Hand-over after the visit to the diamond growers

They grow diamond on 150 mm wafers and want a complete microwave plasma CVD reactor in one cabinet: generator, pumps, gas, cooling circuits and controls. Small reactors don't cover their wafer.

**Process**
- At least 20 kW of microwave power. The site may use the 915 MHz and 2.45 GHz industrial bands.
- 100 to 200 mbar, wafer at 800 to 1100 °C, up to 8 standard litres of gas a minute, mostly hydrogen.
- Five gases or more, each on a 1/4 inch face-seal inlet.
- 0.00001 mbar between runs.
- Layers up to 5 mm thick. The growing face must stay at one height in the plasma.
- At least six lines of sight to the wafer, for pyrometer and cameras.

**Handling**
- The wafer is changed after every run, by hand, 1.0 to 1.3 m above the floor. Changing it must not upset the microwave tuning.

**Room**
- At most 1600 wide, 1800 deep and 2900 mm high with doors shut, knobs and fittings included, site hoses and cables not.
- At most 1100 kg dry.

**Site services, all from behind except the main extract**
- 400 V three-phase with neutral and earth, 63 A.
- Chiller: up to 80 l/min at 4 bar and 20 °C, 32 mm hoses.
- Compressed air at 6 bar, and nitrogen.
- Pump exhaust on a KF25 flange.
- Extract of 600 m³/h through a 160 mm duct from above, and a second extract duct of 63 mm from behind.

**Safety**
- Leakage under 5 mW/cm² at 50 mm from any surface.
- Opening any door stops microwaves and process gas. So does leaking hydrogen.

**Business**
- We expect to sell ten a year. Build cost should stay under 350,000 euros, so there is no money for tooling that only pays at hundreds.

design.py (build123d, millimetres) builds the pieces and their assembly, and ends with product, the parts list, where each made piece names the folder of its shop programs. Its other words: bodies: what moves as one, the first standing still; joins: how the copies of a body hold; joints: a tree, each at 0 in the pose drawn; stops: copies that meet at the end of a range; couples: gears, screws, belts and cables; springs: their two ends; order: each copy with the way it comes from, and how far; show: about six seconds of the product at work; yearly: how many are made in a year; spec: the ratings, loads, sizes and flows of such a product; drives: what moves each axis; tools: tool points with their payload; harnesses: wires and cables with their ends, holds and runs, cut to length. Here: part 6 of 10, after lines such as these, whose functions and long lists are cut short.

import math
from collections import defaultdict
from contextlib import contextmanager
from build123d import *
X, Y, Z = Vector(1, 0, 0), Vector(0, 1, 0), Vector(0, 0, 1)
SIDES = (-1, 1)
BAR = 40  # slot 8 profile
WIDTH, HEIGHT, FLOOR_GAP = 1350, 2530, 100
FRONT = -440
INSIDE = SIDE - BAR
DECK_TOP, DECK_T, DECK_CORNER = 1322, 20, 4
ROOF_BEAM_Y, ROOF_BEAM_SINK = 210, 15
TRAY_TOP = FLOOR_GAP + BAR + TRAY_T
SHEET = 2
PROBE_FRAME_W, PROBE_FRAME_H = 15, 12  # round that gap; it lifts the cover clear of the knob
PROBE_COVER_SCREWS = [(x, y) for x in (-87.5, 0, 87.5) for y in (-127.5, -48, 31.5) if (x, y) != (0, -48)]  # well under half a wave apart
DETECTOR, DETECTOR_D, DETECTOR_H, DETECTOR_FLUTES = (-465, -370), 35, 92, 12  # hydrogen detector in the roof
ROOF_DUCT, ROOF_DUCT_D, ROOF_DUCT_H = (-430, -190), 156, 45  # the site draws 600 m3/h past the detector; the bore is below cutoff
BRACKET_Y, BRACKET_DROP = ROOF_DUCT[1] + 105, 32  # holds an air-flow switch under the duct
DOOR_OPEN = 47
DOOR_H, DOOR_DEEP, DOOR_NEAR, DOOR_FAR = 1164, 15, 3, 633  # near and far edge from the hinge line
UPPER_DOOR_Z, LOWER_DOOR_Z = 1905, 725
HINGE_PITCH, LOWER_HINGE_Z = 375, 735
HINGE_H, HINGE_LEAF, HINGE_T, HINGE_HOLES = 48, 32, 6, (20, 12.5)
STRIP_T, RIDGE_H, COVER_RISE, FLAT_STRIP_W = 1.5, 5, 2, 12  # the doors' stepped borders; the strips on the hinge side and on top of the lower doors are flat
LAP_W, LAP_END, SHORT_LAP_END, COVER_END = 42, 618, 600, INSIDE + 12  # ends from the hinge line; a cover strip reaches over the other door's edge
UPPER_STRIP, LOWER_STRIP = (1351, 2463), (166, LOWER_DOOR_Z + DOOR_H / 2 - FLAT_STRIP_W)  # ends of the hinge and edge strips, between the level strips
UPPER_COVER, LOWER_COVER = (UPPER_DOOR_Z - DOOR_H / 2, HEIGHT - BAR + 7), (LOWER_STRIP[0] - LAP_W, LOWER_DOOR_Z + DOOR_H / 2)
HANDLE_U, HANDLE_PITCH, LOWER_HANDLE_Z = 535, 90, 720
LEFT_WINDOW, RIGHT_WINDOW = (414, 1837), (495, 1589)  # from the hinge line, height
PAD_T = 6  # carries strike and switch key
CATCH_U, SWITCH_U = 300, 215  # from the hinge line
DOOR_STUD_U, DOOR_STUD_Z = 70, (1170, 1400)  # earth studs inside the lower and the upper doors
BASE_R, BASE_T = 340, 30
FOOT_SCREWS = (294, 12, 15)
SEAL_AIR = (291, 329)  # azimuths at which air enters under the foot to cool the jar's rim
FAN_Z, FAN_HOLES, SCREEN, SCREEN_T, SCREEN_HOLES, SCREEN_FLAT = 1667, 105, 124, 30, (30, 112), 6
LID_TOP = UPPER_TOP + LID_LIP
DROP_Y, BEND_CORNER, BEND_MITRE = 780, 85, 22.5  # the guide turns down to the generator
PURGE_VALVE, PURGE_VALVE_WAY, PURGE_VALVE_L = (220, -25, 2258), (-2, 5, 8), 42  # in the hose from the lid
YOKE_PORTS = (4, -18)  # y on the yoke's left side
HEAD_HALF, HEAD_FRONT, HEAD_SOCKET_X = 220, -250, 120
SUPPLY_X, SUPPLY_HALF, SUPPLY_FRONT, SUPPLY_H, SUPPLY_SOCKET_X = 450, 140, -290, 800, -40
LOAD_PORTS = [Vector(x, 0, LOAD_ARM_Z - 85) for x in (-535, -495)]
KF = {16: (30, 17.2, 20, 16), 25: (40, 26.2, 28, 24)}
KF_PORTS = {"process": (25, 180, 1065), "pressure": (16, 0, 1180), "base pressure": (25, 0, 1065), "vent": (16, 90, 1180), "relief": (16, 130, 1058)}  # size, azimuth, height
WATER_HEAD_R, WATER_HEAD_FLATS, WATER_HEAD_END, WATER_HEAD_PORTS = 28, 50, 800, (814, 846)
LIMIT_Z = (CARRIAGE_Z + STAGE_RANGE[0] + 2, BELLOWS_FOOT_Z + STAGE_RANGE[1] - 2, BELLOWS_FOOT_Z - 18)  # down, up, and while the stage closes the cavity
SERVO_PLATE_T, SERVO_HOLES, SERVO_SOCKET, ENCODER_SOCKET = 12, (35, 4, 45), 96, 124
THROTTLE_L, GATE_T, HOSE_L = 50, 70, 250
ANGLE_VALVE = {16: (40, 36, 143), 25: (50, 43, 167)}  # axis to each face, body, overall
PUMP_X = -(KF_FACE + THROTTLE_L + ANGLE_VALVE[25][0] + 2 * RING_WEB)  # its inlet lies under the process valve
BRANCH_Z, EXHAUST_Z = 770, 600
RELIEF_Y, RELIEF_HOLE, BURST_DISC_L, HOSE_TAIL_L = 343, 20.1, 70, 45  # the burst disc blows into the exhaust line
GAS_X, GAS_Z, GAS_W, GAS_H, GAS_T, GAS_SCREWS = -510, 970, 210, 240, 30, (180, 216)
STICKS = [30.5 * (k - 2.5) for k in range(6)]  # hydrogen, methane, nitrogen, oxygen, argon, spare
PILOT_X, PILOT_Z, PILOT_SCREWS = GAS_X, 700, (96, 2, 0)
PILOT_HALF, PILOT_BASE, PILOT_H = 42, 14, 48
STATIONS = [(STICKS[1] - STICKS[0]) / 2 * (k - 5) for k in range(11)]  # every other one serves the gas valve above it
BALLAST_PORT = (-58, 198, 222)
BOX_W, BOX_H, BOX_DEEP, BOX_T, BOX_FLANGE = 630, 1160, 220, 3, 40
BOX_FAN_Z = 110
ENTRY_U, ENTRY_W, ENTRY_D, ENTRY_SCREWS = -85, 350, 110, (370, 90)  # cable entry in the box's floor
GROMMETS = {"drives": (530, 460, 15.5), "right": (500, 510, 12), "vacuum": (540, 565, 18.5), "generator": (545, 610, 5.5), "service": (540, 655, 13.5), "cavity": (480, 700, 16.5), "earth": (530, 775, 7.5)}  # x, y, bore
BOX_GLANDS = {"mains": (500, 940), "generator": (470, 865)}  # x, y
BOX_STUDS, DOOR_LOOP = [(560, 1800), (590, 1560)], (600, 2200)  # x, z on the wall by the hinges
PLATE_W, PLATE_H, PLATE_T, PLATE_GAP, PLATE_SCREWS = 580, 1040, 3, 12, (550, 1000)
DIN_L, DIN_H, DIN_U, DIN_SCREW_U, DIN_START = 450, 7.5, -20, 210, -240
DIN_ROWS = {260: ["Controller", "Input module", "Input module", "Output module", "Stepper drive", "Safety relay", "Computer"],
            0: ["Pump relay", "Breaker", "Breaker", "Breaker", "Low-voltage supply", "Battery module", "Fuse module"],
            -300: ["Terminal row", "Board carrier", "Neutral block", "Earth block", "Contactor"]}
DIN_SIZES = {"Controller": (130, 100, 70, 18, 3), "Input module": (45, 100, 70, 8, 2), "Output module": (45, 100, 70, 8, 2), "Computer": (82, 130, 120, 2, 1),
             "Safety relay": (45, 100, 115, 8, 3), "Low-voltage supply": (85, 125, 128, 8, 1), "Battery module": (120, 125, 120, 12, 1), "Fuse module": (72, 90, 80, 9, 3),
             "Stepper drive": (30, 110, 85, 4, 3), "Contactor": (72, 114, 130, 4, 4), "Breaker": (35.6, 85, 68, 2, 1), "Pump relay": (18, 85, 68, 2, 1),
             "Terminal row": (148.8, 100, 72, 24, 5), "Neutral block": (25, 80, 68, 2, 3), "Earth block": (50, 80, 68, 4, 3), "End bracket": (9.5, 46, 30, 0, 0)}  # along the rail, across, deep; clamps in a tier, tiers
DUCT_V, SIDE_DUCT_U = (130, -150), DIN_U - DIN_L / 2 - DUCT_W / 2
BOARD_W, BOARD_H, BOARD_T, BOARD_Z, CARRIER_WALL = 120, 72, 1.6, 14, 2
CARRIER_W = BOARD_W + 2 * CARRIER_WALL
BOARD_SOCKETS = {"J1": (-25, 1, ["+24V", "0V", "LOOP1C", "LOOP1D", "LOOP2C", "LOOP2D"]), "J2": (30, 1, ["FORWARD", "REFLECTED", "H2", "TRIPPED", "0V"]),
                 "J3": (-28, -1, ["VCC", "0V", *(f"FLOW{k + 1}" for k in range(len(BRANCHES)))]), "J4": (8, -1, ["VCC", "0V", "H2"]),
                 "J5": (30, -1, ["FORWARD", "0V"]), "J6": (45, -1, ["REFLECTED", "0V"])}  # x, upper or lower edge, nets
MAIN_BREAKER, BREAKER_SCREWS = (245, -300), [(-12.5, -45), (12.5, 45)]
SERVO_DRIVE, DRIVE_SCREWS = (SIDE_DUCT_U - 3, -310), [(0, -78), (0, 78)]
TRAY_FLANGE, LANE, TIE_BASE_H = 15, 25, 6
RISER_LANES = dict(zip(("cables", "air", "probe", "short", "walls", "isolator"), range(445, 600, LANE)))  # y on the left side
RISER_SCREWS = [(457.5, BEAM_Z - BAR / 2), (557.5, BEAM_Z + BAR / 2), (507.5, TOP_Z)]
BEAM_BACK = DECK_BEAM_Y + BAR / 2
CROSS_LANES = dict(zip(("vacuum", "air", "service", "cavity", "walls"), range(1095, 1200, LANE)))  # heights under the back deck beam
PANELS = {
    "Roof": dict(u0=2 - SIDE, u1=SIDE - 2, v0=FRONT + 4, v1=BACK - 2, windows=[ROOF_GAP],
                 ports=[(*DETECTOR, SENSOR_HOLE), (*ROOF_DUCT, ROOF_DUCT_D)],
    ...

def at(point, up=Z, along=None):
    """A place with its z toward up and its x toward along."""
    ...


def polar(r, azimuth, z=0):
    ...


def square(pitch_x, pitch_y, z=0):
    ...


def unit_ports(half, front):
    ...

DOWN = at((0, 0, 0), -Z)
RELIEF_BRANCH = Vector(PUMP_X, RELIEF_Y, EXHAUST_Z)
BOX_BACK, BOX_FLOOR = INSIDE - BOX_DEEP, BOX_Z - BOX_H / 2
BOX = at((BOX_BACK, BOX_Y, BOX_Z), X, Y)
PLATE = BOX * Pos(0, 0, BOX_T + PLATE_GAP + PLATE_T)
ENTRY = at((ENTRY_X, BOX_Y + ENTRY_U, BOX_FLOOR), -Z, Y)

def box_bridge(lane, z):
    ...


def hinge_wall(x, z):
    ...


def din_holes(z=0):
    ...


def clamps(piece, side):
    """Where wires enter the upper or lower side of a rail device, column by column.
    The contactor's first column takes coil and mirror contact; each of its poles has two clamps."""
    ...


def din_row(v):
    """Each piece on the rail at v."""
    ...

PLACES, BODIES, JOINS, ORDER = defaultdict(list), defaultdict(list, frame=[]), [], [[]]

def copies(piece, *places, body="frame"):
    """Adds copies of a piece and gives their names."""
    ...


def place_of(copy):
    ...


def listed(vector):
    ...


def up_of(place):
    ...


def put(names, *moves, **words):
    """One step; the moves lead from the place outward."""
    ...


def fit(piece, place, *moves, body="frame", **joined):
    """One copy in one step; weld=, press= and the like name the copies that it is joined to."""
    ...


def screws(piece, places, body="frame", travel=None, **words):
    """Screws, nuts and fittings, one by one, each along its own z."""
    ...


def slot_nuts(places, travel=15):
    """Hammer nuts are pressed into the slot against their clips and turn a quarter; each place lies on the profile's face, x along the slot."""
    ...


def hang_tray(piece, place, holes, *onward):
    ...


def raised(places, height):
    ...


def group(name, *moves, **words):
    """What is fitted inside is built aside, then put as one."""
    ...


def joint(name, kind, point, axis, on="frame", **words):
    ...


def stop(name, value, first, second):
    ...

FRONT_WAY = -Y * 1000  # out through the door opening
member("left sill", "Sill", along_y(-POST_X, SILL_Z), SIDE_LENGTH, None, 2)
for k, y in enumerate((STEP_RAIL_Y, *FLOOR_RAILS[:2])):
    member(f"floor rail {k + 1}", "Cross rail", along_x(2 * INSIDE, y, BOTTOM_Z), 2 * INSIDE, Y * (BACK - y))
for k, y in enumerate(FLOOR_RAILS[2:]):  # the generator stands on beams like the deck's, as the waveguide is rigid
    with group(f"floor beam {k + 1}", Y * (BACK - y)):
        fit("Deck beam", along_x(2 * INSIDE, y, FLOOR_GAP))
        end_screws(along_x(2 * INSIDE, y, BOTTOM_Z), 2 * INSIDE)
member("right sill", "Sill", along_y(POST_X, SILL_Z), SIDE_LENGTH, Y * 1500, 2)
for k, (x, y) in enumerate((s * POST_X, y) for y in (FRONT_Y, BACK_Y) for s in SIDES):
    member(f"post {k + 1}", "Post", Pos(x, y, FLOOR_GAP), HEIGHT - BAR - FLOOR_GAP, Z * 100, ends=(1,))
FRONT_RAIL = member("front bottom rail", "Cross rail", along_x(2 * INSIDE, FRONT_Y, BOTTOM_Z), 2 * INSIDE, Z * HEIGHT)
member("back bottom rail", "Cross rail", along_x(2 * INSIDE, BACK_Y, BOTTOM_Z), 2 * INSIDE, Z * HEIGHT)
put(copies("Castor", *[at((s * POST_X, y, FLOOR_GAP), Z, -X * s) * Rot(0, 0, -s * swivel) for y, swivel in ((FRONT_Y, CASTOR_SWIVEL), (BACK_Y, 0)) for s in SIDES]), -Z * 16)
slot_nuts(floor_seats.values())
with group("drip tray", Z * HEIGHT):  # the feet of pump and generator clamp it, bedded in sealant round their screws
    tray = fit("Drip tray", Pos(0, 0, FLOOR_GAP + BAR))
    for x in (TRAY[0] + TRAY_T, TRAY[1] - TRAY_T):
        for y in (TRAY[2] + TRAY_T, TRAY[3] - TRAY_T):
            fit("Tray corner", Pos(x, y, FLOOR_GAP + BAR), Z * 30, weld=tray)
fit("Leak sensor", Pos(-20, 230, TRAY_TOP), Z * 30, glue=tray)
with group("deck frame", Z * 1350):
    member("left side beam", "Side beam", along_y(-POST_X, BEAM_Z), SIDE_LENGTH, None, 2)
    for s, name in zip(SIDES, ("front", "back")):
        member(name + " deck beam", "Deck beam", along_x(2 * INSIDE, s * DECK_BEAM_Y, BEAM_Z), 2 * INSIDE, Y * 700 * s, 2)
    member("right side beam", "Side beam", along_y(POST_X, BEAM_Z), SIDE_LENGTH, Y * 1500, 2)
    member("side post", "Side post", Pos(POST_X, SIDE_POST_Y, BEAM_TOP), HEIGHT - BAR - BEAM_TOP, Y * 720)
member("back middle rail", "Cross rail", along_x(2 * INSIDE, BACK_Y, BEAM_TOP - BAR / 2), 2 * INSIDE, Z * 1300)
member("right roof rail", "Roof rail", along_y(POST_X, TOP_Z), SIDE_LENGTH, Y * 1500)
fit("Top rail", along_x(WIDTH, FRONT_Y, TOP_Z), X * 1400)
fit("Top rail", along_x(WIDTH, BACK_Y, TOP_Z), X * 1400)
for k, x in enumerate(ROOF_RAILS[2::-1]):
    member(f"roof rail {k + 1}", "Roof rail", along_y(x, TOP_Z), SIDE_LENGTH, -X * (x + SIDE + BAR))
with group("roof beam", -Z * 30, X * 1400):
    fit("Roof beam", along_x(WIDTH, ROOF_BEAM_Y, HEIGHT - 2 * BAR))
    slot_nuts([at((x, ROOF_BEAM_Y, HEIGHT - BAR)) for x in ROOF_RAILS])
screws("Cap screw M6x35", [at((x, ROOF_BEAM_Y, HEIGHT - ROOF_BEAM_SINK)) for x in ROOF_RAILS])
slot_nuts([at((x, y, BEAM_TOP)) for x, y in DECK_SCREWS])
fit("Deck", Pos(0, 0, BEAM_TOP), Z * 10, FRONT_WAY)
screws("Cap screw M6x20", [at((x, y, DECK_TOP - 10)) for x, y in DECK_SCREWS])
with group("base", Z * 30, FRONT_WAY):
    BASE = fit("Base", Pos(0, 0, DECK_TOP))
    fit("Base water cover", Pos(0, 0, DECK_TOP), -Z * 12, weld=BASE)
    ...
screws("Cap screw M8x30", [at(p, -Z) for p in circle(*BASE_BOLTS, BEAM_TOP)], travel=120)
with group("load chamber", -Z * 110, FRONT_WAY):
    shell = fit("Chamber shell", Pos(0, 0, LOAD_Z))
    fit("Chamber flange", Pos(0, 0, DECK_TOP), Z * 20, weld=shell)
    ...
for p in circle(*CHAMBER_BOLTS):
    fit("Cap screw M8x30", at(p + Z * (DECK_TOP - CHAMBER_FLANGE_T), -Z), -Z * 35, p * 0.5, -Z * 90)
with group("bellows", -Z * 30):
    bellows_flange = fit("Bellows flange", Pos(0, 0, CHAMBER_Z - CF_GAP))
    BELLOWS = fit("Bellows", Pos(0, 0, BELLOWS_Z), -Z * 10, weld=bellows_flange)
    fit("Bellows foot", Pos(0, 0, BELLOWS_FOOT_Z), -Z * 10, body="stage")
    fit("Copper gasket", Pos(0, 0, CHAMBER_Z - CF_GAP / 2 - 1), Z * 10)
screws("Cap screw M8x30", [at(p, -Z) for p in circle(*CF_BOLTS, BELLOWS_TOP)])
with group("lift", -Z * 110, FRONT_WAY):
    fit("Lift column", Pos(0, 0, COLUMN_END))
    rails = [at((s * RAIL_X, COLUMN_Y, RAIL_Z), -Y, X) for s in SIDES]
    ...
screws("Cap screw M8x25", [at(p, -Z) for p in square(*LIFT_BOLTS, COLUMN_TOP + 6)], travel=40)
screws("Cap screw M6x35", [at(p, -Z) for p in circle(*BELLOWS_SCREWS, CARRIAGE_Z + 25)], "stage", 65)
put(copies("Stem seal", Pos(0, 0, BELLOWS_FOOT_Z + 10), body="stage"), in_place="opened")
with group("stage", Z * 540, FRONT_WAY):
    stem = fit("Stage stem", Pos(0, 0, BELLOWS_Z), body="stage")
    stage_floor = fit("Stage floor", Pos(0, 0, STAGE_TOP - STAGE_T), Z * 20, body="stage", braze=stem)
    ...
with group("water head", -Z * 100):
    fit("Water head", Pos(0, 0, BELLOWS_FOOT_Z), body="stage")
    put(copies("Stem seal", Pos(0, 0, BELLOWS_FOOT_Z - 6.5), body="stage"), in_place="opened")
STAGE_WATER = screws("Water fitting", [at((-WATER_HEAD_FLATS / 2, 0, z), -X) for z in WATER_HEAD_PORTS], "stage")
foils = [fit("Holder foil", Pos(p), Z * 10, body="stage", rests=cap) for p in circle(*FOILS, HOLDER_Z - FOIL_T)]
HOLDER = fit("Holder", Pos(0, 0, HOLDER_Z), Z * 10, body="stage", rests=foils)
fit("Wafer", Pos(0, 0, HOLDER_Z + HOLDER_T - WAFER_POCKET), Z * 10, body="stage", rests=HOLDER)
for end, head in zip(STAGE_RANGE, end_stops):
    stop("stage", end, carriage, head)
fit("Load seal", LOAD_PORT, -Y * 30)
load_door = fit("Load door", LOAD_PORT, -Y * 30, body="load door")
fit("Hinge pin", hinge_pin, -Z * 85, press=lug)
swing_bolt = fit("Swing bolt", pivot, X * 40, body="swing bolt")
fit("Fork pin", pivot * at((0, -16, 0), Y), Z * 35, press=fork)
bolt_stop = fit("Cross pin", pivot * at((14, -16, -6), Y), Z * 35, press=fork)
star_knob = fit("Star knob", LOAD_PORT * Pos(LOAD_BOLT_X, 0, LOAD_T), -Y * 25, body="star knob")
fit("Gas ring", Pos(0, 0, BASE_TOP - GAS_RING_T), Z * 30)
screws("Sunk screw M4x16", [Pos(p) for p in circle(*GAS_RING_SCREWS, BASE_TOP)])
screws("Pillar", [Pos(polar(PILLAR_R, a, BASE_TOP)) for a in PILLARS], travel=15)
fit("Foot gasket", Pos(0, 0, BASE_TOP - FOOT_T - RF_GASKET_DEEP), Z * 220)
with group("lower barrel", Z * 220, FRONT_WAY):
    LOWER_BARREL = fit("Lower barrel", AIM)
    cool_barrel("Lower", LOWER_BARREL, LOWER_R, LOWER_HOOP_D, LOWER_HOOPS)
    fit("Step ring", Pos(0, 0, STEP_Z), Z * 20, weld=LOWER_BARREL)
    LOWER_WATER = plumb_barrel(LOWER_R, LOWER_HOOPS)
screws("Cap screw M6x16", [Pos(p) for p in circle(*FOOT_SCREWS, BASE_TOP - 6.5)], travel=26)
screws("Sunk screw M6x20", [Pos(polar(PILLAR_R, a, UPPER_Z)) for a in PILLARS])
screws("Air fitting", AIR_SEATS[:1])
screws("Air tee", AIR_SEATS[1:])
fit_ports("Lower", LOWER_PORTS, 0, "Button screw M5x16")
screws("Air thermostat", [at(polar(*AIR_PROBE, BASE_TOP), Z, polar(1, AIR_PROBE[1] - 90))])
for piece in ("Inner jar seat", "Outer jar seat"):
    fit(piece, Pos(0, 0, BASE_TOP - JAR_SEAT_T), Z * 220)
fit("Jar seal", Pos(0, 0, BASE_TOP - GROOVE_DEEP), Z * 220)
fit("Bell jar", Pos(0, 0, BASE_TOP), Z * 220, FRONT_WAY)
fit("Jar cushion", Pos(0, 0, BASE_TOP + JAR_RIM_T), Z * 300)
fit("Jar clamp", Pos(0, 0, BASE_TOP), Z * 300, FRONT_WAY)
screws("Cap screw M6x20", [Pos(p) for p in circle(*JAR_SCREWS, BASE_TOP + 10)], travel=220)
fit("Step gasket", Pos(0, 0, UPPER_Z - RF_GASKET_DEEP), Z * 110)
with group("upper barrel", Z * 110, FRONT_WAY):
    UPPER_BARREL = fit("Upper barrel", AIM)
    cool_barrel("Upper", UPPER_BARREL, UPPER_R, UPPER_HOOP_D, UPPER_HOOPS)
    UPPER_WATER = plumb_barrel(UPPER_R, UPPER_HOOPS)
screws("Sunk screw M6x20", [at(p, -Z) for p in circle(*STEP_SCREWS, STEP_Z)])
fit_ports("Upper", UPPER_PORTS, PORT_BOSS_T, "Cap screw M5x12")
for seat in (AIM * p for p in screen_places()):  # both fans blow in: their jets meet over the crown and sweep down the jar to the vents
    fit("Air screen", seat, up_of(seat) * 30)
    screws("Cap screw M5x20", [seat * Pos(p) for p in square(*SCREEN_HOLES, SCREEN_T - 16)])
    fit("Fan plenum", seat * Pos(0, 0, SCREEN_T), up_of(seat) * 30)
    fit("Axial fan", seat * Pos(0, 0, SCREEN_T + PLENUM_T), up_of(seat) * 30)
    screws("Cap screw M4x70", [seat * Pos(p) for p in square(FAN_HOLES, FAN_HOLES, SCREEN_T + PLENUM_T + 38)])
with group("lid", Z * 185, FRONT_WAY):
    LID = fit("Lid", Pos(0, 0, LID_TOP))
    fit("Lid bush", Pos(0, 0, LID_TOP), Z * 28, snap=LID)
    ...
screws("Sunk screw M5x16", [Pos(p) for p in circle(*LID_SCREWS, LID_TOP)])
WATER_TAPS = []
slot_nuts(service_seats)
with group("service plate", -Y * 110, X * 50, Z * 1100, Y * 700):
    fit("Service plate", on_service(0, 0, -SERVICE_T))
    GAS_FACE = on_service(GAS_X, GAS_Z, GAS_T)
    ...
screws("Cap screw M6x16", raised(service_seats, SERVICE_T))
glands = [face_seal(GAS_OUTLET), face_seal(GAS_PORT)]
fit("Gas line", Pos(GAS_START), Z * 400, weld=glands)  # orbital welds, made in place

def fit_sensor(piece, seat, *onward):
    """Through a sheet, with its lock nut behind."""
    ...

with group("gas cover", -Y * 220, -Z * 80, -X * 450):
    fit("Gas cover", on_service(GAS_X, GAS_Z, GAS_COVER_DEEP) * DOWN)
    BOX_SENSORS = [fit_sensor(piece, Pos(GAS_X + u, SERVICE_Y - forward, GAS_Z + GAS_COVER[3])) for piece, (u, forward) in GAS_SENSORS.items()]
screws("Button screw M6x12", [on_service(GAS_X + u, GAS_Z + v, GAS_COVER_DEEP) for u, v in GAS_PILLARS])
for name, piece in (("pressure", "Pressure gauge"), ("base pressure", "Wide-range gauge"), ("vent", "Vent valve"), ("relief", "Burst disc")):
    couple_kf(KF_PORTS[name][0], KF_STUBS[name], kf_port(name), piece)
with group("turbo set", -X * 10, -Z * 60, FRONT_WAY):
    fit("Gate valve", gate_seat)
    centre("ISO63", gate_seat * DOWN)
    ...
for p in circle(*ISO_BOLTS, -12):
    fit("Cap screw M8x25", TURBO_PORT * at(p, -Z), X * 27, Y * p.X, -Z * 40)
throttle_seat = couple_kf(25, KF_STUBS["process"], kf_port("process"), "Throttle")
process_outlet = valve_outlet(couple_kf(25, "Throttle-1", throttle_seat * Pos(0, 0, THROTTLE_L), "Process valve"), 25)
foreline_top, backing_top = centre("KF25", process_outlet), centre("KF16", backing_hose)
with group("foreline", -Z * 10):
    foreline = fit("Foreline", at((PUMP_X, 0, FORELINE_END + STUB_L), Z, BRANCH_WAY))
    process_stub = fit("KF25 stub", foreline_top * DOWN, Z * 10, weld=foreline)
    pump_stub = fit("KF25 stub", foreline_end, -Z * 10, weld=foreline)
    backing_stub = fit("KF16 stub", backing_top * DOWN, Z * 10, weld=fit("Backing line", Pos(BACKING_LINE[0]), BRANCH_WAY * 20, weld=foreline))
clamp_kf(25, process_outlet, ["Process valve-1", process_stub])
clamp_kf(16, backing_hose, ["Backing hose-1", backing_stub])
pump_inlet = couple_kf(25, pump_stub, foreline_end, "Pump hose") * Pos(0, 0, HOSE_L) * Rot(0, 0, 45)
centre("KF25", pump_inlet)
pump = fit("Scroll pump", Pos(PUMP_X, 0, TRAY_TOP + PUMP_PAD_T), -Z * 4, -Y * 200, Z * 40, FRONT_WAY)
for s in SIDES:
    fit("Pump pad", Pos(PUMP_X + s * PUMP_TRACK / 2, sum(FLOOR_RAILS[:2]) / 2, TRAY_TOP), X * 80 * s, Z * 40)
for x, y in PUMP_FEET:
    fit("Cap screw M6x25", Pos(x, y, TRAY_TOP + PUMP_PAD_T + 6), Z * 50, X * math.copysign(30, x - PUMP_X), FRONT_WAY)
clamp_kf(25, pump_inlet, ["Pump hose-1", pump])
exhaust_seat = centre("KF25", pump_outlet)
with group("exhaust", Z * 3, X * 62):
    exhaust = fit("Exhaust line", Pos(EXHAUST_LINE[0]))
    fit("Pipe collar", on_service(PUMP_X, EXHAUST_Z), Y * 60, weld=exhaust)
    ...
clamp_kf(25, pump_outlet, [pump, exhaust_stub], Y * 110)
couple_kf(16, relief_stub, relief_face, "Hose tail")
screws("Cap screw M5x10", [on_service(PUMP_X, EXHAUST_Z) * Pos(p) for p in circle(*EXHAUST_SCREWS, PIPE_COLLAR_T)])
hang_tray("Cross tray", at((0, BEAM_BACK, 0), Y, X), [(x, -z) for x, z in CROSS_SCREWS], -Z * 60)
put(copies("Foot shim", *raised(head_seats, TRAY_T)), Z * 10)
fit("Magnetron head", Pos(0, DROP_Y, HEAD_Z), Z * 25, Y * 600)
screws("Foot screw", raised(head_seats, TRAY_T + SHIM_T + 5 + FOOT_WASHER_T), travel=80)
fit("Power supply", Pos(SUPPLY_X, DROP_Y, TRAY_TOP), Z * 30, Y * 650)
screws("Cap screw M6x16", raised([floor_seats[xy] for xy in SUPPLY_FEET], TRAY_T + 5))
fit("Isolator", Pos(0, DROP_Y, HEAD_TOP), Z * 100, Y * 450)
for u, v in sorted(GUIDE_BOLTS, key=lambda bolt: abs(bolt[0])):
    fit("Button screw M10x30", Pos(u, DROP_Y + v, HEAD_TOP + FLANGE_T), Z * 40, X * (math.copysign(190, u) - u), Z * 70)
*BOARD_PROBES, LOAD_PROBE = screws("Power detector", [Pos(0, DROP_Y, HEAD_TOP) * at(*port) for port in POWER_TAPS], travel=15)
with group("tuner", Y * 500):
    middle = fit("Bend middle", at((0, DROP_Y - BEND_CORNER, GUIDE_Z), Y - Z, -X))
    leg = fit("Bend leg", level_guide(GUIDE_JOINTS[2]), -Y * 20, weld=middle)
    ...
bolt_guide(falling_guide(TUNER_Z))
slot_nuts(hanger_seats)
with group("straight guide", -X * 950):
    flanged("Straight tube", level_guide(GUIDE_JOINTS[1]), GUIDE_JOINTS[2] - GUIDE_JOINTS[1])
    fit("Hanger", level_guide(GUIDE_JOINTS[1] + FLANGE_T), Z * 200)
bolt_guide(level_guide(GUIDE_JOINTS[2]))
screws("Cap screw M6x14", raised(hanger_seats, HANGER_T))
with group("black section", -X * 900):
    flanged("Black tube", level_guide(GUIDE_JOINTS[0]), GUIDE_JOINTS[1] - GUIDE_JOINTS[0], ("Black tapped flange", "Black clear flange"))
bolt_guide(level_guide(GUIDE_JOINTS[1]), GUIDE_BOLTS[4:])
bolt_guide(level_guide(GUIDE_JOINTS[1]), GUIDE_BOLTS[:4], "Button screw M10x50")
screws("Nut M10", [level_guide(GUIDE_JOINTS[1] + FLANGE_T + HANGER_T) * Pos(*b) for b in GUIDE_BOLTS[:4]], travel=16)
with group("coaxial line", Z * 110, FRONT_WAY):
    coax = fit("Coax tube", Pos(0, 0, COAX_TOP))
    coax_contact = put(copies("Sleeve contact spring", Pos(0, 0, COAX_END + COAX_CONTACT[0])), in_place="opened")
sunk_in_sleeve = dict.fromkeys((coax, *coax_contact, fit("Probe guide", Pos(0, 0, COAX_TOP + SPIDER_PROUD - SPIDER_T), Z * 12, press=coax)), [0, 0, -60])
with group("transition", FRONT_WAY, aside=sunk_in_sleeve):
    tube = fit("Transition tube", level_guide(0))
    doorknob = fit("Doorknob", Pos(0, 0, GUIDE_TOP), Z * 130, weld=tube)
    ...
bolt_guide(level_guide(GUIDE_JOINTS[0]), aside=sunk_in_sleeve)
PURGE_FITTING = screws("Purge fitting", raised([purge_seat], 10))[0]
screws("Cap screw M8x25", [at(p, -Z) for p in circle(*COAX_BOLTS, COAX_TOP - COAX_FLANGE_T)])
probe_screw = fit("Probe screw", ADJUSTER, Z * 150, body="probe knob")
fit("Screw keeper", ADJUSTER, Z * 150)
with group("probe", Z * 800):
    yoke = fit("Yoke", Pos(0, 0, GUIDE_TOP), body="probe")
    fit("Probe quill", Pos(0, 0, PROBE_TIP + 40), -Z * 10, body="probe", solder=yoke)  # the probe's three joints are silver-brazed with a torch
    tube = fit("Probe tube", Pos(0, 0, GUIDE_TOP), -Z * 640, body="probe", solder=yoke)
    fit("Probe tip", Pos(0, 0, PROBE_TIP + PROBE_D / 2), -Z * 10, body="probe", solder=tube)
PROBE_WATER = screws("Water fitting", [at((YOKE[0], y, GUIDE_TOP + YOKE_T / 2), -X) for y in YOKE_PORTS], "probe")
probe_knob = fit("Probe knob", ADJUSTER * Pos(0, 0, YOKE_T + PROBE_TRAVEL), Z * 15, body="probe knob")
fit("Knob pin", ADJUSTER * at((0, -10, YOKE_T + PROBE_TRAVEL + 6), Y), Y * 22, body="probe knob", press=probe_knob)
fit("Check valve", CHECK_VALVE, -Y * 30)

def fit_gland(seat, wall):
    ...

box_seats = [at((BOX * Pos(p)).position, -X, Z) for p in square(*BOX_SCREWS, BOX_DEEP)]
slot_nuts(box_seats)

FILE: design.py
with group("control box", -X * 45, Y * 800):
    fit("Control box", BOX)
    EARTH_STUDS = [fit("Earth stud", hinge_wall(*p), -Y * 10, weld="Control box-1") for p in BOX_STUDS]
    screws("Plate standoff", [BOX * Pos(p) for p in square(*PLATE_SCREWS, BOX_T)])
    screws("Nut M5", [BOX * at(p, -Z) for p in square(*PLATE_SCREWS)])
    with group("mounting plate", X * 230):
        fit("Mounting plate", PLATE * Pos(0, 0, -PLATE_T))
        din_rails = put(copies("DIN rail", *[PLATE * Pos(DIN_U, v) for v in DIN_ROWS]), X * 10)
        screws("Button screw M5x8", [PLATE * Pos(p) for p in din_holes(1)])
        for rail, v in zip(din_rails, DIN_ROWS):
            for piece, u, _ in din_row(v):
                if piece == "End bracket":
                    fit(piece, PLATE * Pos(u, v, DIN_H), Y * (DIN_U + DIN_L / 2 - u + 5), clamp=rail)
                else:
                    fit(piece, PLATE * Pos(u, v, DIN_H), X * 10, snap=rail)
        fit("Interlock board", PLACES["Board carrier"][0] * Pos(CARRIER_W / 2, 0, BOARD_Z), X * 10, snap="Board carrier-1")
        for piece, place in (("Upper duct", Pos(DIN_U, DUCT_V[0])), ("Lower duct", Pos(DIN_U, DUCT_V[1])), ("Side duct", at((SIDE_DUCT_U, sum(DUCT_V) / 2), Z, Y))):
            fit(piece, PLATE * place, X * 90, glue="Mounting plate-1")
        for piece, middle, screw, holes, seat in (("Main breaker", MAIN_BREAKER, "Cap screw M4x16", BREAKER_SCREWS, 12), ("Servo drive", SERVO_DRIVE, "Cap screw M4x8", DRIVE_SCREWS, 3)):
            fit(piece, PLATE * Pos(*middle), X * 10)
            screws(screw, [PLATE * Pos(*middle) * Pos(*hole, seat) for hole in holes], travel=80)
    screws("Button screw M5x8", [PLATE * Pos(p) for p in square(*PLATE_SCREWS)])
    fan_seat = BOX * at((0, BOX_H / 2 - BOX_T, BOX_FAN_Z), -Y, X)
    fit("Axial fan", fan_seat, X * 200)
    screws("Cap screw M4x45", [fan_seat * Pos(p) for p in square(FAN_HOLES, FAN_HOLES, 38)])
    screws("Nut M4", [fan_seat * at(p, -Z) for p in square(FAN_HOLES, FAN_HOLES, -BOX_T)])
    fit("Cable entry", ENTRY, -Z * 10)
    screws("Button screw M5x16", [ENTRY * Pos(p) for p in square(*ENTRY_SCREWS, 8)])
    screws("Nut M5", [ENTRY * at(p, -Z) for p in square(*ENTRY_SCREWS, -BOX_T)])
screws("Button screw M6x12", raised(box_seats, BOX_T))
GLANDS = {name: fit_gland(at((x, y, BOX_FLOOR), -Z), BOX_T) for name, (x, y) in BOX_GLANDS.items()}
hang_tray("Riser tray", at((-INSIDE, 0, 0), X, Y), RISER_SCREWS)


def mate(copy, name, face):
    return [copy, name, listed(face.position), listed(up_of(face))]


def water(inlet, outlet, bore=7):
    return {"of": "water", "bar": 4, "in": listed(inlet), "out": listed(outlet), "bore": bore}


VACUUM = [f"{piece}-1" for piece in ("Bell jar", "Base", "Gas ring", "Holder", "Stage cap", "Stage floor", "Stage stem", "Chamber flange", "Chamber shell", "Chamber floor",
                                     "Load neck", "Load flange", "Load door", "Turbo stub", "KF16 stub", "KF25 stub", "Bellows flange", "Bellows", "Bellows foot", "Foreline", "Backing line")]


fit("Loading fork", Pos(-500, -20, DECK_TOP), Z * 30, FRONT_WAY, rests="Deck-1")  # it lies ready on the deck


# Roof
def hang_panel(piece, place, out, welded=()):
    """The sheet lies on z = 0 to SHEET of its place; a hole marked True lies on a slot that runs along the sheet's x."""
    plane = Plane(place)
    face = 0 if plane.z_dir.dot(out) > 0 else SHEET
    seats = [at(plane.from_local_coords((u, v, face)), out, plane.x_dir if level else plane.y_dir) for u, v, level in PANELS[piece]["holes"]]
    slot_nuts(seats)
    if welded:
        with group(piece.lower(), out * 150):
            sheet = fit(piece, place)
            for other, seat in welded:
                fit(other, seat, up_of(seat) * 20, weld=sheet)
    else:
        fit(piece, place, out * 150)
    screws("Button screw M6x12", raised(seats, SHEET))


bracket_seat = at((ROOF_DUCT[0], BRACKET_Y, HEIGHT), -Z, -X)
hang_panel("Roof", Pos(0, 0, HEIGHT), Z, [("Roof collar", Pos(*ROOF_DUCT, HEIGHT + SHEET)), ("Sensor bracket", bracket_seat), ("Probe frame", Pos(0, 0, HEIGHT + SHEET))])
fit("Probe cover", Pos(0, 0, HEIGHT + SHEET + PROBE_FRAME_H), Z * 30)  # it comes off only with the microwaves stopped
screws("Button screw M5x8", [Pos(x, y, HEIGHT + 2 * SHEET + PROBE_FRAME_H) for x, y in PROBE_COVER_SCREWS])
fit_sensor("Hydrogen detector", Pos(*DETECTOR, HEIGHT + SHEET))
ROOF_FLOW = fit_sensor("Air-flow switch", bracket_seat * at((0, SHEET, BRACKET_DROP), Y), -Z * 120, FRONT_WAY)


# Doors
DOOR_STUDS = {}


def hang_door(name, piece, hinge_line, free_way, inward, middle, hinge_z, upper, opened=0, handle_z=None, window=None, strips=None, pane="Window pane", leading=False, dress=None, **words):
    """hinge_line lies in the door's face; free_way points to its free edge when shut. The leading door of a pair opens first, and covers the gap between the two."""
    sign = inward.cross(free_way).Z  # 1 where the door's y points up
    proud = HINGE_T + SHEET * bool(strips)  # where a strip lies under the door's leaves, packers lie under the others
    axis = Vector(hinge_line) - inward * proud
    swing = Pos(axis) * Rot(0, 0, sign * opened) * Pos(-axis)
    shut = lambda z: at(Vector(hinge_line) + Z * z, inward, free_way)
    on = lambda u, z, deep=0: swing * shut(z) * Pos(u, 0, deep)
    out, levels = -up_of(on(0, 0)), [hinge_z + k * HINGE_PITCH for k in (-1, 0, 1)]
    rail_z, away = (HEIGHT - BAR, -Z) if upper else (FLOOR_GAP + BAR, Z)
    pad_z = rail_z + 19 * away.Z

    seats = [at(Vector(hinge_line) + free_way * u + inward * BAR / 2 + Z * rail_z, away, free_way) for u in (CATCH_U, SWITCH_U)]
    slot_nuts(seats)
    catch = fit("Door catch", seats[0], away * 10)
    fit("Door switch", seats[1], away * 10)
    screws("Cap screw M6x20", raised(seats, 10), travel=45)
    post_seats = [at((shut(z + s * HINGE_HOLES[1]) * Pos(-HINGE_HOLES[0], 0, 0)).position, -inward, Z) for z in levels for s in SIDES]
    slot_nuts(post_seats)
    if strips:
        put(copies("Hinge packer", *[shut(z) * Pos(0, 0, -SHEET) for z in levels]), -inward * 10)
    with group(name, -inward * 150):
        door = fit(piece, on(0, middle), body=name)
        stud_seat = on(DOOR_STUD_U, DOOR_STUD_Z[upper], SHEET)
        DOOR_STUDS[name] = fit("Earth stud", stud_seat, -out * 20, body=name, weld=door)
        screws("Nut M6", raised([stud_seat], 3), name)
        if strips:
            word = "Upper" if upper else "Lower"
            upright, ends = (" cover strip", UPPER_COVER if upper else LOWER_COVER) if leading else (" edge strip", strips)
            fit(word + upright, on(0, sum(ends) / 2) * DOWN, out * 10, body=name, weld=door)  # strips, pad and window frame are spot-welded
            fit(word + " hinge strip", on(0, hinge_z, -SHEET) if sign > 0 else on(0, hinge_z) * Rot(180, 0, 0), out * 10, body=name, weld=door)
            lap, reach = ("Short lap strip", SHORT_LAP_END) if upper and leading else ("Lap strip", LAP_END)
            for z, way in zip(strips[:1 + upper], (-Z, Z)):
                fit(lap, at(on((DOOR_NEAR + reach) / 2, z).position, out, way), out * 10, body=name, weld=door)
            if not upper:
                fit("Top strip", on(0, strips[1] + FLAT_STRIP_W / 2, -SHEET), out * 10, body=name, weld=door)
        fit("Door pad", on(0, pad_z, SHEET), -out * 20, body=name, weld=door)
        strike = fit("Strike", on(CATCH_U, pad_z, SHEET + PAD_T), -out * 20, body=name)
        fit("Switch key", on(SWITCH_U, pad_z, SHEET + PAD_T), -out * 20, body=name)
        screws("Sunk screw M4x8", [on(u + s * 14, pad_z, SHEET + PAD_T + 4) for u in (CATCH_U, SWITCH_U) for s in SIDES], name)
        if window:
            fit("Window frame", on(*window, -SHEET), out * 10, body=name, weld=door)
            fit(pane, on(*window, SHEET), -out * 20, body=name, glue=door)  # conductive adhesive earths the mesh
        if handle_z:
            fit("Handle", on(HANDLE_U, handle_z) * Rot(180, 0, 0), out * 10, body=name)
            screws("Button screw M6x12", [on(HANDLE_U, handle_z + s * HANDLE_PITCH / 2, SHEET) for s in SIDES], name)
        if dress:
            dress(name, door, on, out)
        for z in levels:
            leaves = put(copies("Hinge fixed leaf", shut(z) * Pos(0, 0, -proud)) + copies("Hinge door leaf", on(0, z, -proud), body=name), out * 10)
        fit("Hinge bar", on(0, hinge_z, SHEET), -out * 20, body=name)
        holes = [z + s * HINGE_HOLES[1] for z in levels for s in SIDES]
        screws("Sunk screw M6x16", [on(HINGE_HOLES[0], z, -proud) * Rot(180, 0, 0) for z in holes], name)
    screws("Sunk screw M6x16", raised(post_seats, proud))
    joint(name, "hinge", axis + Z * hinge_z, Z * sign, range=[-opened, 180 - opened], holds_by="hand", **words)
    stop(name, -opened, strike, catch)
    stop(name, 180 - opened, *leaves)


hang_door("lower right door", "Lower right door", (INSIDE, FRONT), -X, Y, LOWER_DOOR_Z, LOWER_HINGE_Z, False, strips=LOWER_STRIP, after={"lower left door": 100})
hang_door("lower left door", "Lower left door", (-INSIDE, FRONT), X, Y, LOWER_DOOR_Z, LOWER_HINGE_Z, False, handle_z=LOWER_HANDLE_Z, strips=LOWER_STRIP, leading=True)
hang_door("upper left door", "Upper left door", (-INSIDE, FRONT), X, Y, UPPER_DOOR_Z, UPPER_DOOR_Z, True, 0, UPPER_DOOR_Z, LEFT_WINDOW, UPPER_STRIP, "Dark window pane")
hang_door("upper right door", "Upper right door", (INSIDE, FRONT), -X, Y, UPPER_DOOR_Z, UPPER_DOOR_Z, True, DOOR_OPEN, UPPER_DOOR_Z, RIGHT_WINDOW, UPPER_STRIP, leading=True)

# ---- Cables and hoses; but for the purge riser and the seal air link ----

HARNESSES = []

FREE_LENGTHS = {  # from stop to stop, in the order of the runs
    "Load water": [625, 460, 475, 620], "Wall water": [615, 390, 405, 755, 610], "Base to lower barrel": [695], "Lower to upper barrel": [500],
    "Short water": [600, 920, 990, 595], "Probe water": [590, 410, 525, 550, 585], "Stage water": [595, 1030, 1030, 590], "Generator water": [535, 170, 840, 265, 565],
    "Supply to head": [575], "Gas pilot": [270], "Air": [500, 260, 390, 515, 235, 500, 290, 180, 325, 410, 185, 200, 185, 180, 175, 185, 270], "Pump ballast": [265, 430],
    "Relief": [505], "Purge riser": [283], "Purge link": [120], "Seal air": [275], "Drives": [460, 605, 395, 345, 405, 195, 250, 250, 205, 185],
    "Right side": [315, 540, 305, 585, 315, 325, 245, 245, 245],
    "Vacuum": [270, 195, 615, 540, 545, 215, 620, 325, 345, 445, 235, 260, 260, 255, 250, 255, 255, 255, 260, 255], "Generator control": [360, 260],
    "High voltage": [470], "Filament and magnet": [470], "Load detector": [230], "Services": [470, 425, 555, 695, 500, 220, 325, 270, 270, 265, 265],
    "Flow switch": [105], "Gas bus": [350, 60, 60, 60, 60, 60],
    "Left side": [445, 285, 390, 155, 120, 250, 330, 215, 195, 555, 595, 575, 220, 395, 395, 270, 280, 255, 260, 265, 265, 250, 255, 250], "Lower door bond": [295],
    "Upper door bond": [275], "Mounting plate": [205], "Contactor feed": [120], "Generator feed": [295, 77, 165, 195], "Ethernet": [320], "Box fan": [335],
    "Frame bond": [260, 170], "Mains": [48, 223, 78, 175, 275, 260], "Control door": [140, 270, 390, 315, 265, 205, 140, 155, 300, 105, 255], "Door bond": [255]}
CORE_COLOURS = ("brown", "white", "blue", "black", "grey", "pink", "violet", "orange")  # by pin, EN 60947-5-2
FIELD = {  # the terminal row, column by column: cable, its diameter, amps, nets from pin 1 and the lowest tier on
    "Scroll pump-1": ("3x1.5 cable", 7.1, 2.5, "PUMP_L PE PUMP_N"),
    "Leak sensor-1": ("3x0.25 cable", 4.3, 0.1, "FIELD24 - 0V DRY"),
    "Stepper case-1": ("4x0.75 screened cable", 6.9, 3, "A+ A- B+ B-"),
    "Axial fan-2": ("3x0.5 cable", 5.1, 0.85, "FANS FAN2_OK 0V"),
    "Thermostat-1": ("2x0.25 cable", 4, 0.1, "LOOP1B LOOP1C"),
    "Turbo pump-1": ("4x1 cable", 6.9, 4.6, "TURBO24 TURBO_ON 0V AT_SPEED"),
    "Throttle-1": ("4x0.25 screened cable", 5.3, 0.9, "FIELD24 BUS_A 0V BUS_B"),
    "Pressure gauge-1": ("4x0.25 screened cable", 5.3, 0.1, "FIELD24 PUMPED 0V PRESSURE"),
    "Wide-range gauge-1": ("3x0.25 screened cable", 5, 0.1, "FIELD24 - 0V VACUUM"),
    "Gate valve-1": ("4x0.25 cable", 4.7, 0.1, "FIELD24 GATE_SHUT 0V GATE_OPEN"),
    "Vent valve-1": ("2x0.25 cable", 4, 0.2, "- - 0V VENT"),
    "Proximity switch-1": ("3x0.25 cable", 4.3, 0.1, "FIELD24 - 0V DOWN"),
    "Proximity switch-2": ("3x0.25 cable", 4.3, 0.1, "FIELD24 - 0V UP"),
    "Proximity switch-3": ("3x0.25 cable", 4.3, 0.1, "FIELD24 - 0V STAGE_IN"),
    "Power supply-1": ("4x0.25 screened cable", 5.3, 0.1, "MW_ON BUS_A 0V BUS_B"),
    "Pilot valves-1": ("5x0.34 screened cable", 6.3, 1.5, "GAS24 BUS_A 0V BUS_B GAS_ON"),
    "Gas box detector-1": ("3x0.25 cable", 4.3, 0.1, "FIELD24 - 0V NO_H2"),
    "Air-flow switch-1": ("4x0.25 cable", 4.7, 0.1, "FIELD24 FIELD24 0V AIR1"),
    "Air-flow switch-2": ("4x0.25 cable", 4.7, 0.1, "FIELD24 AIR2 0V AIR1"),  # in series with both neighbours, each by a bridge along one tier
    "Air thermostat-1": ("2x0.25 silicone cable", 4, 0.1, "AIR_OK AIR2"),
    "Pyrometer-1": ("3x0.25 screened cable", 5, 0.2, "FIELD24 - 0V TEMPERATURE"),
    "Proximity switch-4": ("3x0.25 cable", 4.3, 0.1, "FIELD24 - 0V HOME"),
    "Axial fan-1": ("3x0.5 cable", 5.1, 0.85, "FANS FAN1_OK 0V"),
    "Door switch-3": ("4x0.25 cable", 4.7, 0.1, "LOOP1A LOOP2A LOOP1B LOOP2C")}
# A door switch has its contacts between terminals 1-2 and 3-4; 5 and 6 only pass the two return cores through
DOOR_IN, DOOR_OUT, DOOR_LAST = "1356", "2456", "1324"


def end(copy, by, mouth, out=Z, row=None, **words):
    """Mouth, way out and row of pins are in the copy's own frame."""
    plane = Plane(place_of(copy) * at(mouth, out, row))
    return {"on": copy, "by": by, "at": listed(plane.origin), "out": listed(plane.z_dir), "row": listed(plane.x_dir), **words} | ({"keyed": "marker sleeve"} if by.startswith(("M", "D-sub", "pluggable", "BNC")) else {})


def socket(ref, **words):
    return {"board": "Interlock board-1", "ref": ref, "keyed": "coding pin", **words}


def clamped(copy, side, mouths):
    """Ferrules in the clamps of a rail device; mouths has one for each pin."""
    middle = sum(mouths.values(), Vector()) / len(mouths)
    return end(copy, "ferrule", middle, Y * side, pins={str(pin): listed((place_of(copy) * Pos(p)).position) for pin, p in mouths.items()})


def terminals(copy, side):
    """The net and the clamp of each pin of a field cable."""
    tiers = DIN_SIZES["Terminal row"][-1]
    mouths = clamps("Terminal row", side)[tiers * list(FIELD).index(copy):]
    return {k + 1: (net, mouths[k]) for k, net in enumerate(FIELD[copy][-1].split()) if net != "-"}


def column(copy):
    return clamped("Terminal row-1", -1, {pin: mouth for pin, (_, mouth) in terminals(copy, -1).items()})


def breakout(point, along, **words):
    return {"at": listed(point), "along": listed(Vector(along).normalized()), **words}


def tie(copy, place):
    """The bundle lies on the place, along its x."""
    return breakout(place.position, Plane(place).x_dir, tie=copy, up=listed(up_of(place)))


def tie_base(copy, place, *onward, body="frame"):
    return tie(fit("Tie base", place, up_of(place) * 45, *onward, body=body, glue=copy), place * Pos(0, 0, TIE_BASE_H))


def beside(hold, gap):
    return hold | {"at": listed(Vector(hold["at"]) + Vector(hold["up"]).cross(Vector(hold["along"])) * gap)}


def riser(lane, *heights):
    return [tie("Riser tray-1", at((SHEET - INSIDE, RISER_LANES[lane], z), X, Z)) for z in heights]


def rungs(lane, *places):
    y, up = (BEAM_BACK, -Y) if lane == "vacuum" else (BEAM_BACK + SHEET, Y)
    return [tie("Cross tray-1", at((x, y, CROSS_LANES[lane]), up, X)) for x in places]


def box_ties(lane, *heights):
    return [tie("Control box-1", box_bridge(lane, z)) for z in heights]


def grommet(name):
    return breakout((*GROMMETS[name][:2], BOX_FLOOR - 4), -Z, by="Cable entry-1")


def cable(first, second, kind, d, amps=0, nets="", first_pins="12345678", second_pins="12345678"):
    cores = [[net, first_pins[k], second_pins[k], "green-yellow" if net == "PE" else CORE_COLOURS[k], 0 if net == "PE" else amps] for k, net in enumerate(nets.split()) if net != "-"]
    return {"kind": kind, "d": d, "from": first, "to": second} | ({"cores": cores} if cores else {"amps": amps} if amps else {})


def harness(name, runs, cables=(), wires=(), after=None):
    """A run lists ends, holds and the points between them; each but the first starts at a stop of an earlier one."""
    stops, chains, spans = [], {}, []
    is_end = lambda s: "along" not in s or s.get("by") == "strip"
    label = lambda s: ("x" if is_end(s) else "h") + str(stops.index(s) + 1)
    for run in runs:
        run, last, points, chain = run if isinstance(run, dict) else {"via": run}, None, [], []
        for item in run["via"]:
            if not isinstance(item, dict):
                points.append(listed(item))
                continue
            if item not in stops:
                stops.append(item)
            if last:
                spans.append((run, last, points, item))
            last, points, chain = item, [], chains.setdefault(label(item), chain + [label(item)])
    cables = [c | {"from": label(c["from"]), "to": label(c["to"])} for c in cables]
    lengths = iter(FREE_LENGTHS.get(name.rstrip(" 0123456789"), ()))

    def passing(*places):
        ways = [(c["d"], chains[c["from"]], chains[c["to"]]) for c in cables]
        return sorted(d for d, a, b in ways if {*map(label, places)} <= set(a) ^ set(b) | {a[len(set(a) & set(b)) - 1]})

    def lifted(hold):
        """A tied bundle's middle stands off by its radius."""
        sizes = passing(hold)
        r = max(sum(sizes[-2:]), 1.2 * math.hypot(*sizes) * (len(sizes) > 1)) / 2 + 0.2
        return {word: v for word, v in hold.items() if word != "up"} | {"at": listed(Vector(hold["at"]) + Vector(hold.get("up", (0, 0, 0))) * r)}

    def laid(run, a, points, b):
        """Dressed wires are cut in place, and between ties in line a bundle is pulled straight; several cables are bound together."""
        way = Vector(b["at"]) - Vector(a["at"]) if "tie" in a and "tie" in b and not points else None
        straight = way is not None and all(way.cross(Vector(s["along"])).length < 1 for s in (a, b))
        cover = {"cover": "ties"} if len(passing(a, b)) > 1 and not wires else {}
        length = 0 if "dressed" in run or "in" in run else round(way.length) + 1 if straight else next(lengths, 0)
        return run | cover | {"via": [label(a), length, *points, label(b)]}

    HARNESSES.append({"name": name, "after": after or ORDER[-1][-1]["put"][0], "ends": {label(s): s for s in stops if is_end(s)},
                      "holds": {label(s): lifted(s) for s in stops if not is_end(s)}, "runs": [laid(*span) for span in spans], "cables": cables,
                      "wires": [[net, f"{label(a)}.{i}", f"{label(b)}.{j}", *rest] for net, (a, i), (b, j), *rest in wires]})


def link(name, run, *kind, after=None, **words):
    harness(name, [{"via": run, **words}], [cable(run[0], run[-1], *kind)], after=after)


def board_cable(ref, sensor, *kind):
    return cable(socket(ref, fitted_in_place=True), sensor, *kind, " ".join(BOARD_SOCKETS[ref][2]))


def field_loom(name, runs, others=()):
    """The runs start at a grommet. A unit's cable goes on to its column of the terminal row; others has the remaining cables."""
    units = [run[-1] for run in runs if run[-1].get("on") in FIELD]
    cables = [cable(column(e["on"]), e, *FIELD[e["on"]], **({"second_pins": DOOR_IN} if e["on"] == "Door switch-3" else {})) for e in units] + list(others)
    harness(name, runs + [[runs[0][0], c["from"]] for c in cables], cables)


# Cooling water: six circuits between the manifolds, each returning through its flow switch.
# They wet aluminium and copper, so the chiller's closed loop is filled with water that carries a mixed-metal inhibitor (azole and molybdate, pH 7.5 to 8.5)
COLD_HOSE, WARM_HOSE = ("blue PU hose", 12), ("red PU hose", 12)


def push_in(*fittings):
    return [end(copy, "fitting", (0, 0, 24)) for copy in fittings]


def circuit(name, k, trunk, feed, drain, *leads):
    """Feed and drain lead from the trunk's last tie to the part; leads, from its first tie to the manifolds."""
    source, sink = *push_in(WATER_TAPS[0][k]), end(WATER_TAPS[1][k], "fitting", (0, 0, 92))
    first, second = leads or ((), ())
    harness(name, [[source, *first[::-1], *trunk, *feed], [trunk[-1], *drain], [trunk[0], *second, sink]], [cable(source, feed[-1], *COLD_HOSE), cable(drain[-1], sink, *WARM_HOSE)])


circuit("Load water", 0, riser("isolator", 780, 1080), *[[end("Isolator-1", "fitting", p, -Z)] for p in LOAD_PORTS])
base_out, base_in, lower_in, lower_out, upper_out, upper_in = push_in(*BASE_WATER, *LOWER_WATER, *UPPER_WATER)
circuit("Wall water", 1, [*riser("walls", 780, 1080), (-570, 520, 1185), *rungs("walls", -360, -200)], [(-135, 370, 1195), (-165, 190, 1200), base_in],
        [(-125, 470, 1240), (-110, 510, 1420), (-30, 500, 1730), upper_out])
link("Base to lower barrel", [base_out, (-80, 260, 1200), (-78, 420, 1200), (-60, 475, 1320), (-25, 430, 1440), lower_in], *COLD_HOSE)
link("Lower to upper barrel", [lower_out, (16, 460, 1510), (16, 505, 1700), upper_in], *COLD_HOSE)
circuit("Short water", 2, riser("short", 780, 1080, 1380, 1680, 1980), *[[(-540, 420 + y / 4, 2200), (-280, 110 + y, 2240), e] for y, e in zip((50, -50), push_in(*SHORT_WATER))])
circuit("Probe water", 3, [*riser("probe", 780, 1080, 1380, 1680, 1980, 2280), (-580, 440, 2390), tie_base("Roof beam-1", at((-480, ROOF_BEAM_Y, HEIGHT - 3 * BAR), -Z, -Y))],
        *[[(-400, y + 30, 2390), e] for y, e in zip(YOKE_PORTS, push_in(*PROBE_WATER))])
circuit("Stage water", 4, riser("cables", 780, 930), *[[(-550, 340, z + 220), (-330, 250, z + 130), (-180, 50, z + 30), e] for z, e in zip(WATER_HEAD_PORTS, push_in(*STAGE_WATER))])
supply_out, supply_in = [end("Power supply-1", "fitting", p, -Y) for p in unit_ports(SUPPLY_HALF, SUPPLY_FRONT)]
head_out, head_in = [end("Magnetron head-1", "fitting", p, -Y) for p in unit_ports(HEAD_HALF, HEAD_FRONT)]
circuit("Generator water", 5, [tie_base("Drip tray-1", at((x, y, TRAY_TOP), Z, way)) for x, y, way in ((-440, 490, X - Y), (-300, 420, X))],
        [(0, 385, 155), (250, 360, 185), (370, 370, 250), supply_in], [(-200, 410, 235), head_out], [(-520, 590, 250), (-555, 700, 450)], [(-480, 580, 280), (-440, 700, 510)])
link("Supply to head", [supply_out, (280, 405, 293), (-60, 430, 293), head_in], *COLD_HOSE)

# Compressed air and venting nitrogen
PILOT_HOSE, AIR_HOSE, PURGE_HOSE = ("blue PU hose", 4), ("clear PU hose", 6), ("grey PU hose", 10)
for k, u in enumerate(STICKS):
    link(f"Gas pilot {k + 1}", [end("Pilot valves-1", "fitting", (u, PILOT_HALF, 26), Y), *[(GAS_X + u, y, z) for y, z in ((986, 815), (950, 834), (885, 840), (872, 870))],
                                end(f"Gas valve-{k + 1}", "fitting", (0, 0, 78))], *PILOT_HOSE, after="Gas line-1")
outlets = [*(end("Pilot valves-1", "fitting", (u, 0, PILOT_H)) for u in STATIONS[1::2]), end("Bulkhead fitting-1", "fitting", (0, 0, 16))]
users = [end("Process valve-1", "fitting", (0, 0, ANGLE_VALVE[25][2])), end("Backing valve-1", "fitting", (0, 0, ANGLE_VALVE[16][2])), end("Gate valve-1", "fitting", (320, 27, GATE_T / 2), Y),
         end("Air tee-1", "fitting", (27, 0, 12), X), end("Purge tee-1", "fitting", (27, 0, 12), X), end("Vent valve-1", "fitting", (0, -30, 37), -Y)]
gathered = breakout((PILOT_X + 20, 800, PILOT_Z + 20), -Y)
DECK_TIES = [tie_base("Deck-1", at((390, y, DECK_TOP), Z, -Y)) for y in (320, -20)]
harness("Air", [[gathered, (-520, 560, 760), *riser("air", 930), *rungs("air", -520, -360, -200, 120, 280), (390, 445, 1200), *box_ties("air", 1420, 1900), (385, 340, 2030),
                 tie_base(LID, at((315, 40, LID_TOP), Z, -Y)), users[4]],
                [*rungs("air", -520), (-465, 380, 1120), (-460, 40, 1070), users[0]], [*rungs("air", -520), (-430, 385, 1135), users[1]],
                [*rungs("air", -360), (-290, 385, 1120), users[2]], [*rungs("air", -200), (-135, 375, 1120), (-30, 250, 1095), users[5]],
                [*rungs("air", 280), (365, 450, 1200), (380, 455, 1315), *[beside(t, -3) for t in DECK_TIES], users[3]], *[[gathered, e] for e in outlets]],
        [cable(a, b, *(PILOT_HOSE if k < 3 else AIR_HOSE)) for k, (a, b) in enumerate(zip(outlets, users))])
ballast_ties = [tie(exhaust, at((PUMP_X - KF[25][2] / 2, y, EXHAUST_Z), -X, -Y)) for y in (760, 520)]
link("Pump ballast", [end("Bulkhead fitting-2", "fitting", (0, 0, 16)), *ballast_ties, end("Scroll pump-1", "fitting", BALLAST_PORT, Y)], *AIR_HOSE)
link("Relief", [end("Burst disc-1", "fitting", (0, 0, BURST_DISC_L)), polar(400, KF_PORTS["relief"][1], 1000), RELIEF_BRANCH + Z * 230, end("Hose tail-1", "fitting", (0, 0, HOSE_TAIL_L))],
     "black antistatic PTFE hose", 16)
link("Purge riser", [end("Purge tee-1", "fitting", (0, 0, 40)), end("Check valve-1", "fitting", (0, 0, 0), -Z)], *PURGE_HOSE)
link("Purge link", [end("Check valve-1", "fitting", (0, 0, PURGE_VALVE_L)), *push_in(PURGE_FITTING)], *PURGE_HOSE)
link("Seal air", [end("Air tee-1", "fitting", (0, 0, 32)), polar(FOOT_SCREWS[0], sum(SEAL_AIR) / 2, 1460), end("Air fitting-1", "fitting", (0, 0, 22))], *AIR_HOSE)

# Field cables
servo_plug, encoder_plug = end(SERVO[0], "M17 6", (0, 44, -SERVO_SOCKET), Y), end(SERVO[0], "M12 4", (0, 44, -ENCODER_SOCKET), Y)
drive_ties = [*(tie_base("Power supply-1", at((GROMMETS["drives"][0], DROP_Y + SUPPLY_FRONT, z), -Y, -Z)) for z in (880, 420)), (470, 400, 190), tie_base("Drip tray-1", at((170, 310, TRAY_TOP), Z, -X))]
field_loom("Drives", [[grommet("drives"), *drive_ties, (20, 310, 270), servo_plug], [drive_ties[-1], (50, 280, 250), encoder_plug],
                      [drive_ties[-1], (-60, 320, 160), end("Scroll pump-1", "C13", (80, 320, 120), X)], [drive_ties[-1], end("Leak sensor-1", "lead", (26, 0, 6), X)]],
           [cable(end("Servo drive-1", "pluggable 5.08 6", (0, -71, 90), -Y, Z, fitted_in_place=True), servo_plug, "6x0.75 screened servo cable", 8.1, 2.8, "U V W PE BRAKE+ BRAKE-"),
            cable(end("Servo drive-1", "D-sub 9", (0, -71, 140), -Y, Z), encoder_plug, "4x0.25 screened twisted pair cable", 5.3, 0.2, "ENC5V ENC+ ENC0V ENC-")])
field_loom("Right side", [[grommet("right"), (450, 535, 1250), *box_ties("cables", 1420, 1580, 1900), (330, 450, 2030), tie_base(LID, at((70, 285, LID_TOP), Z, -X)), end(STEPPER[0], "lead", (0, 28.2, -66), Y)],
                          [*box_ties("cables", 1580), (385, 480, 1680), end("Axial fan-2", "lead", (60, 35, 10), X)],
                          [grommet("right"), (465, 485, 1265), (400, 450, 1315), *[beside(t, 3) for t in DECK_TIES], polar(BASE_R + 20, 330, DECK_TOP + 4), end("Thermostat-1", "lead", (25, 0, 6), X)]])
gauges = breakout((440, 470, 1120), (-3, -4, -2))
field_loom("Vacuum", [[grommet("vacuum"), gauges, *rungs("vacuum", 280, 120, -40, -200, -360), (-500, 300, 1140), (-555, 20, 1195), end("Turbo pump-1", "M12 power 4", (-68, 0, 158))],
                      [gauges, (410, 70, 1170), end("Pressure gauge-1", "D-sub 9", (0, 0, 115))], [gauges, (400, 70, 1065), end("Wide-range gauge-1", "D-sub 9", (0, 0, 106))],
                      [*rungs("vacuum", 120), (20, 355, 1170), end("Vent valve-1", "M8 4", (0, 22, 85))],
                      *[[*rungs("vacuum", 120), (20 * (k // 2), 320, z + 60), end(f"Proximity switch-{k + 1}", "M12 4", (0, 0, 60))] for k, z in enumerate(LIMIT_Z)],
                      [*rungs("vacuum", -40), (-150, 320, 1040), end("Throttle-1", "D-sub 9", (-32, -100, THROTTLE_L / 2), -X)],
                      [*rungs("vacuum", -200), (-254, 320, 1090), end("Gate valve-1", "M8 4", (220, 27, GATE_T / 2), Y)]])
